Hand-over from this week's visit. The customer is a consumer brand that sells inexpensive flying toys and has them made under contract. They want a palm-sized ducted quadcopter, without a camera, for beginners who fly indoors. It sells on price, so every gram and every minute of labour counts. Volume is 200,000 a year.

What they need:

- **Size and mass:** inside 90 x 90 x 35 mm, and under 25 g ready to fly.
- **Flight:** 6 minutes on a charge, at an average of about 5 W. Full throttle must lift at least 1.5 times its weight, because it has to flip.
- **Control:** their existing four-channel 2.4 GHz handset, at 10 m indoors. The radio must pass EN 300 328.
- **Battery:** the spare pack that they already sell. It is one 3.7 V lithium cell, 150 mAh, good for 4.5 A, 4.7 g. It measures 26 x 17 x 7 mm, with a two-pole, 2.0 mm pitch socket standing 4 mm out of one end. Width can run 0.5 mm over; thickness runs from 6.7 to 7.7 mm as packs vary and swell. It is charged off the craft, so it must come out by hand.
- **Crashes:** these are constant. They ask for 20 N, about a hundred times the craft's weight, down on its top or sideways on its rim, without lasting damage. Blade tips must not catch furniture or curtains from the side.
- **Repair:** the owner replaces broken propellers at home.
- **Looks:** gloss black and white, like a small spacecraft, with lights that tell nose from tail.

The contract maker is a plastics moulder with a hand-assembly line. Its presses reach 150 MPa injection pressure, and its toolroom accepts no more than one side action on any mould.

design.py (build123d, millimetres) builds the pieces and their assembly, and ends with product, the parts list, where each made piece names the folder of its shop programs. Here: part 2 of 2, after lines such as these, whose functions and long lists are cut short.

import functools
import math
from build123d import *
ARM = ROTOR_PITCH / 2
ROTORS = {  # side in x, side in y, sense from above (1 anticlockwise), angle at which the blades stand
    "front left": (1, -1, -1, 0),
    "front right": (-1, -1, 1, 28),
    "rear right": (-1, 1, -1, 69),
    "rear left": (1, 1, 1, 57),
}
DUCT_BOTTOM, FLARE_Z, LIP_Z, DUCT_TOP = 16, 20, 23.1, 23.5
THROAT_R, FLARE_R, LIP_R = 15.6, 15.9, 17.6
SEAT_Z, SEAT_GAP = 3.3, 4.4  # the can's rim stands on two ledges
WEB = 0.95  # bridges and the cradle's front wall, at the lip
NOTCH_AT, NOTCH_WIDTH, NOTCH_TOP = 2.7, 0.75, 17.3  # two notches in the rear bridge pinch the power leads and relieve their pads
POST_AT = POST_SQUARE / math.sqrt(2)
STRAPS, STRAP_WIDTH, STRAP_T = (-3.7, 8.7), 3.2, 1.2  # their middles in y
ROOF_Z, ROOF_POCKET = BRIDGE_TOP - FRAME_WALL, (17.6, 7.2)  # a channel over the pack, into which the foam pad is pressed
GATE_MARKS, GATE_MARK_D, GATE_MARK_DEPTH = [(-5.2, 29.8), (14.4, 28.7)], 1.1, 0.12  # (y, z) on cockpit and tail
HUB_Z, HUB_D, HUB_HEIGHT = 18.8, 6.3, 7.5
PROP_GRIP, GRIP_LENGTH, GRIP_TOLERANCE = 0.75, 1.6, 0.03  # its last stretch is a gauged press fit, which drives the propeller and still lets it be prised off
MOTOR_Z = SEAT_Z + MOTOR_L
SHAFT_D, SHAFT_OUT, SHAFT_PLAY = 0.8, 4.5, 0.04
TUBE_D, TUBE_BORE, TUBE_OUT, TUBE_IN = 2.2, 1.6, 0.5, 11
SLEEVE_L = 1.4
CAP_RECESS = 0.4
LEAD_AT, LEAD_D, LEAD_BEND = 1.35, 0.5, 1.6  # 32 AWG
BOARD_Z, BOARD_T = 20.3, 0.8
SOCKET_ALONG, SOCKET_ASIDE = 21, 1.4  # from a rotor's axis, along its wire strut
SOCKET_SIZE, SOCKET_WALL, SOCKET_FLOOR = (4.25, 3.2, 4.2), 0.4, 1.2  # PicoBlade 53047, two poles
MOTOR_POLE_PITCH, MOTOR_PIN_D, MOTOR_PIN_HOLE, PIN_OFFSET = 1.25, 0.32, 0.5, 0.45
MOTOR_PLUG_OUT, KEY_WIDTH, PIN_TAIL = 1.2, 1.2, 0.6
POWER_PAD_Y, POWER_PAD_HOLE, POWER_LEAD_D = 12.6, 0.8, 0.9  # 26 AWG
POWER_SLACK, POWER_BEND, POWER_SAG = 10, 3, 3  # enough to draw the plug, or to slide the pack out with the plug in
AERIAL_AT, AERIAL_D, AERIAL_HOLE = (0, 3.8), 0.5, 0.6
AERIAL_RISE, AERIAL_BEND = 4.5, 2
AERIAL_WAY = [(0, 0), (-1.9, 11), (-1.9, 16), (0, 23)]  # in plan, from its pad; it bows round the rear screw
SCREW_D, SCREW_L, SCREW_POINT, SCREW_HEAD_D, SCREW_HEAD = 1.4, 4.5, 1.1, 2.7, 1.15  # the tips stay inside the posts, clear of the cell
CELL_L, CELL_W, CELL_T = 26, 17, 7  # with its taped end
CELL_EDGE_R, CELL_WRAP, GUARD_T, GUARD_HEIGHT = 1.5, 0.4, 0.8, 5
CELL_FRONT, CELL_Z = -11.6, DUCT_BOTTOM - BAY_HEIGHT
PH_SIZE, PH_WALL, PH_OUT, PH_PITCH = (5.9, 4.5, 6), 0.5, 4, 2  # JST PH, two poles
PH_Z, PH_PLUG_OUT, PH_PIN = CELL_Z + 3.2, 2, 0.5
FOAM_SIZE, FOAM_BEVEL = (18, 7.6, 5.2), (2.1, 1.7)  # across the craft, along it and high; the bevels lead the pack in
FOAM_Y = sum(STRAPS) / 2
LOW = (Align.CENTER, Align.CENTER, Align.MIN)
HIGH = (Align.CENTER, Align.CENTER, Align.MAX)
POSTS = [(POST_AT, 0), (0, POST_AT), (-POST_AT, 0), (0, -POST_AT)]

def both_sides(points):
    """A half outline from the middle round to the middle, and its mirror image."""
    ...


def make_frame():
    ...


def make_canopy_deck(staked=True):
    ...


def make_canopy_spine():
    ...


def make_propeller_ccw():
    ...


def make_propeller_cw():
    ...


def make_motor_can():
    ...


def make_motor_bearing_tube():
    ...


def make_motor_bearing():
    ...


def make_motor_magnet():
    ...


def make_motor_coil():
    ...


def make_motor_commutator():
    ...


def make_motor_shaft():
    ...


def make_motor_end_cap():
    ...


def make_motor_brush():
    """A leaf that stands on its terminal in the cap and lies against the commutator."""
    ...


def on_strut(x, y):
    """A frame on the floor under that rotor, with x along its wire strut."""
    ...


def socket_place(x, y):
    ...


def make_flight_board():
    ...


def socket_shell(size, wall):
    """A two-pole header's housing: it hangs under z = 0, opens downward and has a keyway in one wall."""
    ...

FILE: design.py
def plug_housing(size, wall, out, pitch, pin, offset=0.0):
    """The plug for that header, where it sits in it: a body with a key and two pin holes, and a flange to pull it by."""
    width, depth, height = size
    with BuildPart() as plug:
        with Locations((0, 0, -SOCKET_FLOOR)):
            Box(width - 2 * wall, depth - 2 * wall, height + out - SOCKET_FLOOR, align=HIGH)
            chamfer(plug.edges().group_by(Axis.Z)[-1], wall / 2)
            with Locations((-pitch / 2, -offset), (pitch / 2, -offset)):
                Cylinder(pin / 2, height - SOCKET_FLOOR, align=HIGH, mode=Mode.SUBTRACT)
        with Locations((0, depth / 2 - wall, -SOCKET_FLOOR - wall)):
            Box(KEY_WIDTH, 2 * wall, height + out - SOCKET_FLOOR - wall, align=HIGH)
        with Locations((0, 0, -height - out)):
            Box(width, depth - 2 * wall, out / 2, align=LOW)
    return plug.part


def make_motor_socket():
    with BuildPart() as socket:
        with Locations((0, PIN_OFFSET)):
            add(socket_shell(SOCKET_SIZE, SOCKET_WALL))
        with Locations((0, 0, BOARD_T + PIN_TAIL)):
            with GridLocations(MOTOR_POLE_PITCH, 0, 2, 1):
                Cylinder(MOTOR_PIN_D / 2, BOARD_T + PIN_TAIL + SOCKET_SIZE[2] - SOCKET_WALL, align=HIGH)
    return socket.part


def make_motor_plug():
    return plug_housing(SOCKET_SIZE, SOCKET_WALL, MOTOR_PLUG_OUT, MOTOR_POLE_PITCH, MOTOR_PIN_D, PIN_OFFSET)


def make_battery_socket():
    with BuildPart() as socket:
        add(socket_shell(PH_SIZE, PH_WALL))
        with GridLocations(PH_PITCH, 0, 2, 1):
            Box(PH_PIN, PH_PIN, PH_SIZE[2] - 2 * PH_WALL, align=HIGH)
    return socket.part


def make_power_plug():
    return plug_housing(PH_SIZE, PH_WALL, PH_PLUG_OUT, PH_PITCH, PH_PIN * math.sqrt(2))


def make_aerial():
    """A quarter-wave wire: it rises from the board and runs back inside the tail."""
    with BuildPart() as aerial:
        with BuildLine() as way:
            FilletPolyline((0, 0, 0), *[(x, y, AERIAL_RISE) for x, y in AERIAL_WAY], radius=AERIAL_BEND)
        with BuildSketch():
            Circle(AERIAL_D / 2)
        sweep(path=way.wire())
    return aerial.part


def make_battery_cell():
    """The pouch in its wrap, which runs on at the rear round the protection board."""
    with BuildPart() as cell:
        Box(CELL_W, CELL_L, CELL_T, align=(Align.CENTER, Align.MIN, Align.MIN))
        fillet(cell.edges().filter_by(Axis.Y), CELL_EDGE_R)
        fillet(cell.faces().sort_by(Axis.Y)[0].edges(), CELL_EDGE_R / 2)
        with BuildSketch(Plane.XZ.offset(-CELL_L)):
            with Locations((0, CELL_T / 2)):
                RectangleRounded(CELL_W - 2 * CELL_WRAP, CELL_T - 2 * CELL_WRAP, CELL_EDGE_R - CELL_WRAP)
        extrude(amount=PH_SIZE[2] - PH_OUT + GUARD_T, mode=Mode.SUBTRACT)
    return cell.part


def make_battery_protection_board():
    with BuildPart() as guard:
        with BuildSketch(Plane.XZ.offset(PH_SIZE[2] - PH_OUT - CELL_L)):
            with Locations((0, CELL_T / 2)):
                RectangleRounded(CELL_W - 2 * CELL_WRAP, GUARD_HEIGHT, CELL_EDGE_R - CELL_WRAP)
        extrude(amount=GUARD_T)
    return guard.part


def foam_section():
    """The pad's outline along the craft, about the middle of its back."""
    (_, width, height), (run, rise) = FOAM_SIZE, FOAM_BEVEL
    return both_sides([(width / 2 - run, -height), (width / 2, rise - height), (width / 2, 0)])


def make_battery_pad():
    with BuildPart() as pad:
        with BuildSketch(Plane.YZ):
            Polygon(*foam_section(), align=None)
        extrude(amount=FOAM_SIZE[0] / 2, both=True)
    return pad.part


def make_board_screw():
    with BuildPart() as screw:
        Cylinder(SCREW_HEAD_D / 2, SCREW_HEAD, align=LOW)
        fillet(screw.edges().group_by(Axis.Z)[-1], 0.45)
        with Locations((0, 0, SCREW_HEAD)):
            with PolarLocations(0, 2, angular_range=180):
                Box(SCREW_D, 0.35, 0.7, align=HIGH, mode=Mode.SUBTRACT)  # cross recess
        Cylinder(SCREW_D / 2, SCREW_L - SCREW_POINT, align=HIGH)
        with Locations((0, 0, -SCREW_L)):
            Cone(0.15, SCREW_D / 2, SCREW_POINT, align=LOW)
    return screw.part


# ================================================================ leads
def lead(d, colour, place, way, ends_on="frame"):
    """A cable from the frame to the body it ends on, through (point, direction) pairs that are given in the frame `place`."""
    plane = Plane(place)
    through = [["frame", [round(v, 2) for v in plane.from_local_coords(p)], [round(v, 2) for v in plane.from_local_coords(t) - plane.origin]] for p, t in way]
    through[-1][0] = ends_on
    return {"d": d, "finish": f"{colour} pvc", "through": through}


def motor_lead(x, y, sense, side, colour):
    """Out of the end cap, up the pod with a twist, along the strut's channel, under the duct and up into the plug.
    An anticlockwise motor has its plus lead on the other brush, so its pair has only half a twist."""
    up, down, out, r, u = (0, 0, 1), (0, 0, -1), (1, 0, 0), LEAD_BEND, side * (LEAD_D / 2 + 0.02)
    first, quarters = -sense * u, 4 if sense < 0 else 2
    start, rise, run = SEAT_Z + CAP_RECESS, LEAD_AT + 2 * r, DUCT_BOTTOM - LEAD_D / 2 - 0.1
    pin, mouth = x * y * SOCKET_ASIDE + side * MOTOR_POLE_PITCH / 2, BOARD_Z - SOCKET_SIZE[2] - MOTOR_PLUG_OUT
    climb, low = run - r - start, run - 2 * r - 1
    turn = quarters * math.pi / 2
    twist = [((rise - first * math.sin(a), first * math.cos(a), start + climb * a / turn), (-first * math.cos(a), -first * math.sin(a), climb / turn))
             for a in (k * math.pi / 2 for k in range(1, quarters))]
    return lead(LEAD_D, colour, on_strut(x, y), [
        ((LEAD_AT, first, start), down), ((LEAD_AT + r, first, start - r), out), ((rise, first, start), up), *twist, ((rise, u, run - r), up), ((rise + r, u, run), out),
        ((SOCKET_ALONG - 3 * r, u, run), out), ((SOCKET_ALONG - 2 * r, u, run - r), down), ((SOCKET_ALONG - 2 * r, u, low + r), down),
        ((SOCKET_ALONG - r, (u + pin) / 2, low), (2 * r, 1.5 * (pin - u), 0)), ((SOCKET_ALONG, pin, low + r), up), ((SOCKET_ALONG, pin, mouth), up)])


def power_lead(side, colour):
    """Down from its pad, back through the rear bridge's notch and in a loop under the tail into the plug."""
    x, pole, run, r = side * NOTCH_AT, side * PH_PITCH / 2, NOTCH_TOP - POWER_LEAD_D / 2 - 0.1, POWER_BEND
    mouth, back, forward = CELL_FRONT + CELL_L + PH_OUT + PH_PLUG_OUT, (0, 1, 0), (0, -1, 0)
    turn, low = mouth + POWER_SLACK, PH_Z - POWER_SAG
    return lead(POWER_LEAD_D, colour, Location(), [
        ((x, POWER_PAD_Y, BOARD_Z), (0, 0, -1)), ((x, POWER_PAD_Y + BOARD_Z - run, run), back), ((x, POST_AT + WEB, run), back), ((x, turn, low + 2 * r), back),
        (((x + pole) / 2, turn + r, low + r), (pole - x, 0, -2 * r)), ((pole, turn, low), forward), ((pole, mouth, PH_Z), forward)], "battery")


if __name__ == "__main__":
    frame, deck, spine, board, aerial, screw = make_frame(), make_canopy_deck(), make_canopy_spine(), make_flight_board(), make_aerial(), make_board_screw()
    propeller_cw, propeller_ccw = make_propeller_cw(), make_propeller_ccw()
    can, bearing_tube, bearing, magnet, end_cap, brush = make_motor_can(), make_motor_bearing_tube(), make_motor_bearing(), make_motor_magnet(), make_motor_end_cap(), make_motor_brush()
    shaft, coil, commutator = make_motor_shaft(), make_motor_coil(), make_motor_commutator()
    socket, plug = make_motor_socket(), make_motor_plug()
    cell, guard, cell_socket, power_plug = make_battery_cell(), make_battery_protection_board(), make_battery_socket(), make_power_plug()
    pad = make_battery_pad()

    cw, ccw = ([on_strut(x, y) * Pos(Z=MOTOR_Z) for x, y, sense, _ in ROTORS.values() if sense == way] for way in (-1, 1))
    sockets = [socket_place(x, y) for x, y, *_ in ROTORS.values()]
    hubs = {way: [Location((x * ARM, y * ARM, HUB_Z), angle) for x, y, sense, angle in ROTORS.values() if sense == way] for way in (-1, 1)}
    in_cradle = Location((0, CELL_FRONT, CELL_Z))
    on_cell = Location((0, CELL_FRONT + CELL_L + PH_OUT - PH_SIZE[2], PH_Z), (90, 0, 0))

    assembly = Compound(children=[
        Location() * frame,  # Frame-1
        Location() * deck,  # Canopy deck-1
        Location() * spine,  # Canopy spine-1
        *[place * propeller_cw for place in hubs[-1]],  # Propeller CW
        *[place * propeller_ccw for place in hubs[1]],  # Propeller CCW
        *[place * can for place in cw],  # Motor can CW
        *[place * bearing_tube for place in cw],  # Motor bearing tube CW
        *[place * Pos(Z=z) * bearing for place in cw for z in (TUBE_OUT, SLEEVE_L - TUBE_IN)],  # Motor bearing CW
        *[place * magnet for place in cw],  # Motor magnet CW
        *[place * end_cap for place in cw],  # Motor end cap CW
        *[place * Rot(Z=turn) * brush for place in cw for turn in (0, 180)],  # Motor brush CW
        *[place * shaft for place in cw],  # Motor shaft CW
        *[place * coil for place in cw],  # Motor coil CW
        *[place * commutator for place in cw],  # Motor commutator CW
        *[place * can for place in ccw],  # Motor can CCW
        *[place * bearing_tube for place in ccw],  # Motor bearing tube CCW
        *[place * Pos(Z=z) * bearing for place in ccw for z in (TUBE_OUT, SLEEVE_L - TUBE_IN)],  # Motor bearing CCW
        *[place * magnet for place in ccw],  # Motor magnet CCW
        *[place * end_cap for place in ccw],  # Motor end cap CCW
        *[place * Rot(Z=turn) * brush for place in ccw for turn in (0, 180)],  # Motor brush CCW
        *[place * shaft for place in ccw],  # Motor shaft CCW
        *[place * coil for place in ccw],  # Motor coil CCW
        *[place * commutator for place in ccw],  # Motor commutator CCW
        Location((0, 0, BOARD_Z)) * board,  # Flight board-1
        Location((*AERIAL_AT, BOARD_Z)) * aerial,  # Aerial-1
        *[Location((x, y, BOARD_Z + BOARD_T)) * screw for x, y in POSTS],  # Board screw
        *[place * socket for place in sockets],  # Motor socket
        *[place * Pos(0, PIN_OFFSET) * plug for place in sockets],  # Motor plug
        Location((0, FOAM_Y, ROOF_Z)) * pad,  # Battery pad-1
        in_cradle * cell,  # Battery cell-1
        in_cradle * guard,  # Battery protection board-1
        on_cell * cell_socket,  # Battery socket-1
        on_cell * power_plug,  # Power plug-1
    ])

    # Two articles, wired for opposite senses; the leads' and end caps' colours tell them apart, and the board is marked beside each duct.
    MOTORS = {
        "CW": "615 coreless brushed DC motor, clockwise, red and blue leads, plain 0.8 shaft, 3.7 V, 0.8 A, 50000 rpm",
        "CCW": "615 coreless brushed DC motor, anticlockwise, white and black leads, plain 0.8 shaft, 3.7 V, 0.8 A, 50000 rpm",
    }
    BATTERY = "lithium polymer pack 701726, 3.7 V, 150 mAh, 30C, with protection board and PH 2.0 socket"
    # The top speed is the motor's at light load. The blades hover near 23000 rpm and take the peak torque near 33000 rpm, with 11 g of thrust each
    RATED, PEAK, TOP_RPM = 0.0003, 0.0005, 45000  # N m, direct drive
    CRASH = 20  # N: the craft's weight at 100 g. The canopy passes it to the frame by its feet; a duct gives way under it, and stops its propeller
    numbers = {name: k for k, name in enumerate(ROTORS, 1)}
    hands = {name: "CCW" if sense > 0 else "CW" for name, (_, _, sense, _) in ROTORS.items()}
    pack = ["Battery cell-1", "Battery protection board-1", "Battery socket-1"]

    def each(piece):
        return [f"{piece}-{k}" for k in numbers.values()]

    def at_rotor(name, piece):
        """The copy of a handed piece that belongs to this rotor."""
        return f"{piece} {hands[name]}-{(numbers[name] + 1) // 2}"

    def rotor(name):
        return [at_rotor(name, f"Motor {part}") for part in ("shaft", "coil", "commutator")]

    def stator(name):
        pairs = [f"Motor {part} {hands[name]}-{(numbers[name] + 1) // 2 * 2 - j}" for part in ("bearing", "brush") for j in (1, 0)]
        return [at_rotor(name, f"Motor {part}") for part in ("can", "bearing tube", "magnet", "end cap")] + pairs

    def motor_pieces(hand, cap_finish):
        parts = {
            "can": ("steel, nickel plated", "nickel", 0.6), "bearing tube": ("steel", "steel", 0.12), "bearing": ("sintered bronze", "bronze", 0.014),
            "magnet": ("neodymium magnet", "nickel", 0.6), "end cap": ("PA6", cap_finish, 0.03), "brush": ("silver alloy", "brass", 0.003),
            "shaft": ("stainless steel", "steel", 0.07), "coil": ("copper", "copper", 0.22), "commutator": ("copper on resin", "brass", 0.02),
        }
        return {f"Motor {part} {hand}": {"bought": MOTORS[hand], "material": material, "finish": finish, "grams": grams} for part, (material, finish, grams) in parts.items()}

    def throttle(*turns):
        return {name: ROTORS[name][2] * 360 * n for name, n in zip(ROTORS, turns)}

    product = {
        "name": "RC130 mini ducted quadcopter",
        "yearly": 200000,
        "pieces": {
            "Frame": {"folder": "frame", "material": "PP", "finish": "black plastic"},
            "Canopy deck": {"folder": "canopy_deck", "material": "ABS", "finish": "black plastic", "set": True},
            "Canopy spine": {"folder": "canopy_spine", "material": "ABS", "finish": "white plastic"},
            "Propeller CW": {"folder": "propeller_cw", "material": "PA6", "finish": "black plastic"},
            "Propeller CCW": {"folder": "propeller_ccw", "material": "PA6", "finish": "black plastic"},
            "Flight board": {"folder": "flight_board", "material": "FR4", "finish": "green"},
            "Battery pad": {"folder": "battery_pad", "material": "foam", "finish": "black foam"},  # closed-cell EVA, 0.12 MPa at 30 %
            **motor_pieces("CW", "white plastic"),
            **motor_pieces("CCW", "black plastic"),
            "Aerial": {"bought": "wire aerial 2.4 GHz, 28 mm, insulated", "material": "copper wire in pvc", "finish": "black pvc", "grams": 0.02},
            "Board screw": {"bought": "TAPPING 1.4x4.5"},
            "Motor socket": {"bought": "PicoBlade 53047-0210 header, 2 poles, 1.25 mm, 1 A", "material": "PA6", "finish": "white plastic", "grams": 0.05},
            "Motor plug": {"bought": "PicoBlade 51021-0200 plug, 2 poles, 1.25 mm, 1 A", "material": "PA6", "finish": "white plastic", "grams": 0.04},
            "Battery cell": {"bought": BATTERY, "material": "foil pouch, lithium polymer", "finish": "silver foil", "grams": 4.4},
            "Battery protection board": {"bought": BATTERY, "material": "FR4", "finish": "green", "grams": 0.2},
            "Battery socket": {"bought": BATTERY, "material": "PA6", "finish": "white plastic", "grams": 0.1},
            "Power plug": {"bought": "JST PHR-2 housing with female contacts, 2 poles, 2.0 mm, 2 A continuous", "material": "PA6", "finish": "white plastic", "grams": 0.12},
        },
        "bodies": {"frame": ["Frame-1"], **{f"{name} rotor": [*rotor(name), at_rotor(name, "Propeller")] for name in ROTORS}, "battery": [*pack, "Power plug-1"]},
        "joins": [
            *[[at_rotor(name, "Motor can"), "Frame-1", "press"] for name in ROTORS],
            *[[at_rotor(name, "Propeller"), at_rotor(name, "Motor shaft"), "press"] for name in ROTORS],
            *[[copy, "Flight board-1", "solder"] for copy in [*each("Motor socket"), "Aerial-1"]],
            *[[a, b, "press"] for a, b in zip(each("Motor plug"), each("Motor socket"))],
            ["Power plug-1", "Battery socket-1", "press"],
            ["Canopy deck-1", "Canopy spine-1", "stake"],
            ["Canopy deck-1", "Frame-1", "snap"],
            ["Battery protection board-1", "Battery cell-1", "solder"],
            ["Battery socket-1", "Battery protection board-1", "solder"],
            ["Battery pad-1", "Frame-1", "press"],
        ],
        "joints": [
            *[{"name": name, "type": "hinge", "on": "frame", "moves": f"{name} rotor", "at": [x * ARM, y * ARM, MOTOR_Z], "axis": [0, 0, 1]} for name, (x, y, *_) in ROTORS.items()],
            {"name": "battery change", "type": "slide", "on": "frame", "moves": "battery", "at": [0, FOAM_Y, CELL_Z], "axis": [0, 1, 0],
             "range": [0, STRAPS[1] + STRAP_WIDTH / 2 - CELL_FRONT], "comes_out": True, "holds_by": ["Battery pad-1", "Battery cell-1"]},
        ],
        "stops": [{"joint": "battery change", "at": 0, "between": ["Battery cell-1", "Frame-1"]}],
        "drives": [{"joint": name, "by": [at_rotor(name, "Motor can"), at_rotor(name, "Motor shaft")], "rated": RATED, "peak": PEAK, "speed": 6 * TOP_RPM} for name in ROTORS],
        "balances": True,
        "tolerances": {f"Propeller {hand}": {"features": [{"at": [0, 0, MOTOR_Z + SHAFT_OUT - HUB_Z - GRIP_LENGTH / 2], "d": PROP_GRIP, "size": [-GRIP_TOLERANCE, GRIP_TOLERANCE]}]} for hand in MOTORS},
        # Rails: VBAT, 3.7 V from the cell (4.5 A at 30C) through the power plug and the 26 AWG pair to J1 and J2; 3.2 A at full throttle.
        #        +3V0, 3.0 V from regulator U4 (250 mA), about 30 mA for controller U1, gyro U2, radio U3 and the four LEDs.
        # Motors: front left Q1 and J3 (CW), front right Q2 and J4 (CCW), rear right Q3 and J5 (CW), rear left Q4 and J6 (CCW), each on a 32 AWG pair
        #        from a 5 A low-side MOSFET with a flyback diode. A motor has 1.6 ohm: 0.8 A at full throttle, 2.3 A stalled; with one jammed the craft takes 4.4 A.
        #        Switches, tracks and cell bear that. The plugs pass more than their continuous rating only in bursts: the firmware ramps the throttle,
        #        and cuts it within 0.5 s when the gyro or the sag at the battery divider shows a jam. The aerial is soldered at J7.
        # There are no brakes, encoders or stop button: pull-downs hold the gates off, and pulling the power plug cuts the drives.
        "cables": [
            *[motor_lead(x, y, sense, side, colour) for x, y, sense, _ in ROTORS.values() for side, colour in zip((1, -1), ("white", "black") if sense > 0 else ("red", "blue"))],
            power_lead(1, "red"),
            power_lead(-1, "black"),
        ],
        # Each motor comes with its leads and plug. By hand, these go down the pod and out of its inboard window before the can is pressed home,
        # and later under the strut's hook and into the socket; the power plug comes on the board's leads
        "order": [
            {"put": ["Frame-1"]},
            {"put": ["Battery pad-1"], "from": [0, 0, -1], "travel": 20},
            *[{"put": stator(name) + rotor(name), "from": [0, 0, 1], "travel": 25} for name in ROTORS],
            {"group": "electronics", "steps": [
                {"put": ["Flight board-1"]},
                {"put": each("Motor socket"), "from": [0, 0, -1], "travel": 6},
                {"put": ["Aerial-1"], "from": [0, 0, 1], "travel": 8},
            ]},
            {"put": ["@electronics"], "from": [0, 0, 1], "travel": 15},
            {"put": each("Board screw"), "from": [0, 0, 1], "travel": 12},
            {"put": each("Motor plug"), "from": [0, 0, -1], "travel": 22},
            {"put": [at_rotor(name, "Propeller") for name in ROTORS], "from": [0, 0, 1], "travel": 12},
            {"group": "canopy", "steps": [{"put": ["Canopy spine-1"]}, {"put": ["Canopy deck-1"], "from": [0, 0, 1], "travel": 15}]},
            # The ears straddle the pegs and ride 0.45 mm out over the barbs: a push of 4 N, and a pull of 7 N to take the canopy off.
            {"put": ["@canopy"], "from": [0, 0, 1], "travel": 15},
            {"put": pack, "from": [0, 1, 0], "travel": 55},
            {"put": ["Power plug-1"], "from": [0, 1, 0], "travel": 30},
        ],
        "show": [
            {"light": True, "seconds": 0.5},
            {"move": throttle(1, 1, 1, 1), "seconds": 1},
            {"move": throttle(6, 6, 6, 6), "seconds": 1.5, "steady": True},
            {"move": throttle(9, 9, 12, 12), "seconds": 1.5, "steady": True},
            {"move": throttle(15, 12, 18, 15), "seconds": 1.5, "steady": True},
        ],
        "spec": {"size": [80, 80, 30], "grams": 20.6, "volts": 3.7, "watts": 5, "run_hours": 0.1, "loads": [
            {"on": "Frame-1", "newtons": CRASH, "way": [-1, 0, 0], "at": [ARM + LIP_R, -ARM, LIP_Z]},
            {"on": "Canopy spine-1", "newtons": CRASH, "way": [0, 0, -1], "at": [0, *GATE_MARKS[0]]},
        ]},
    }
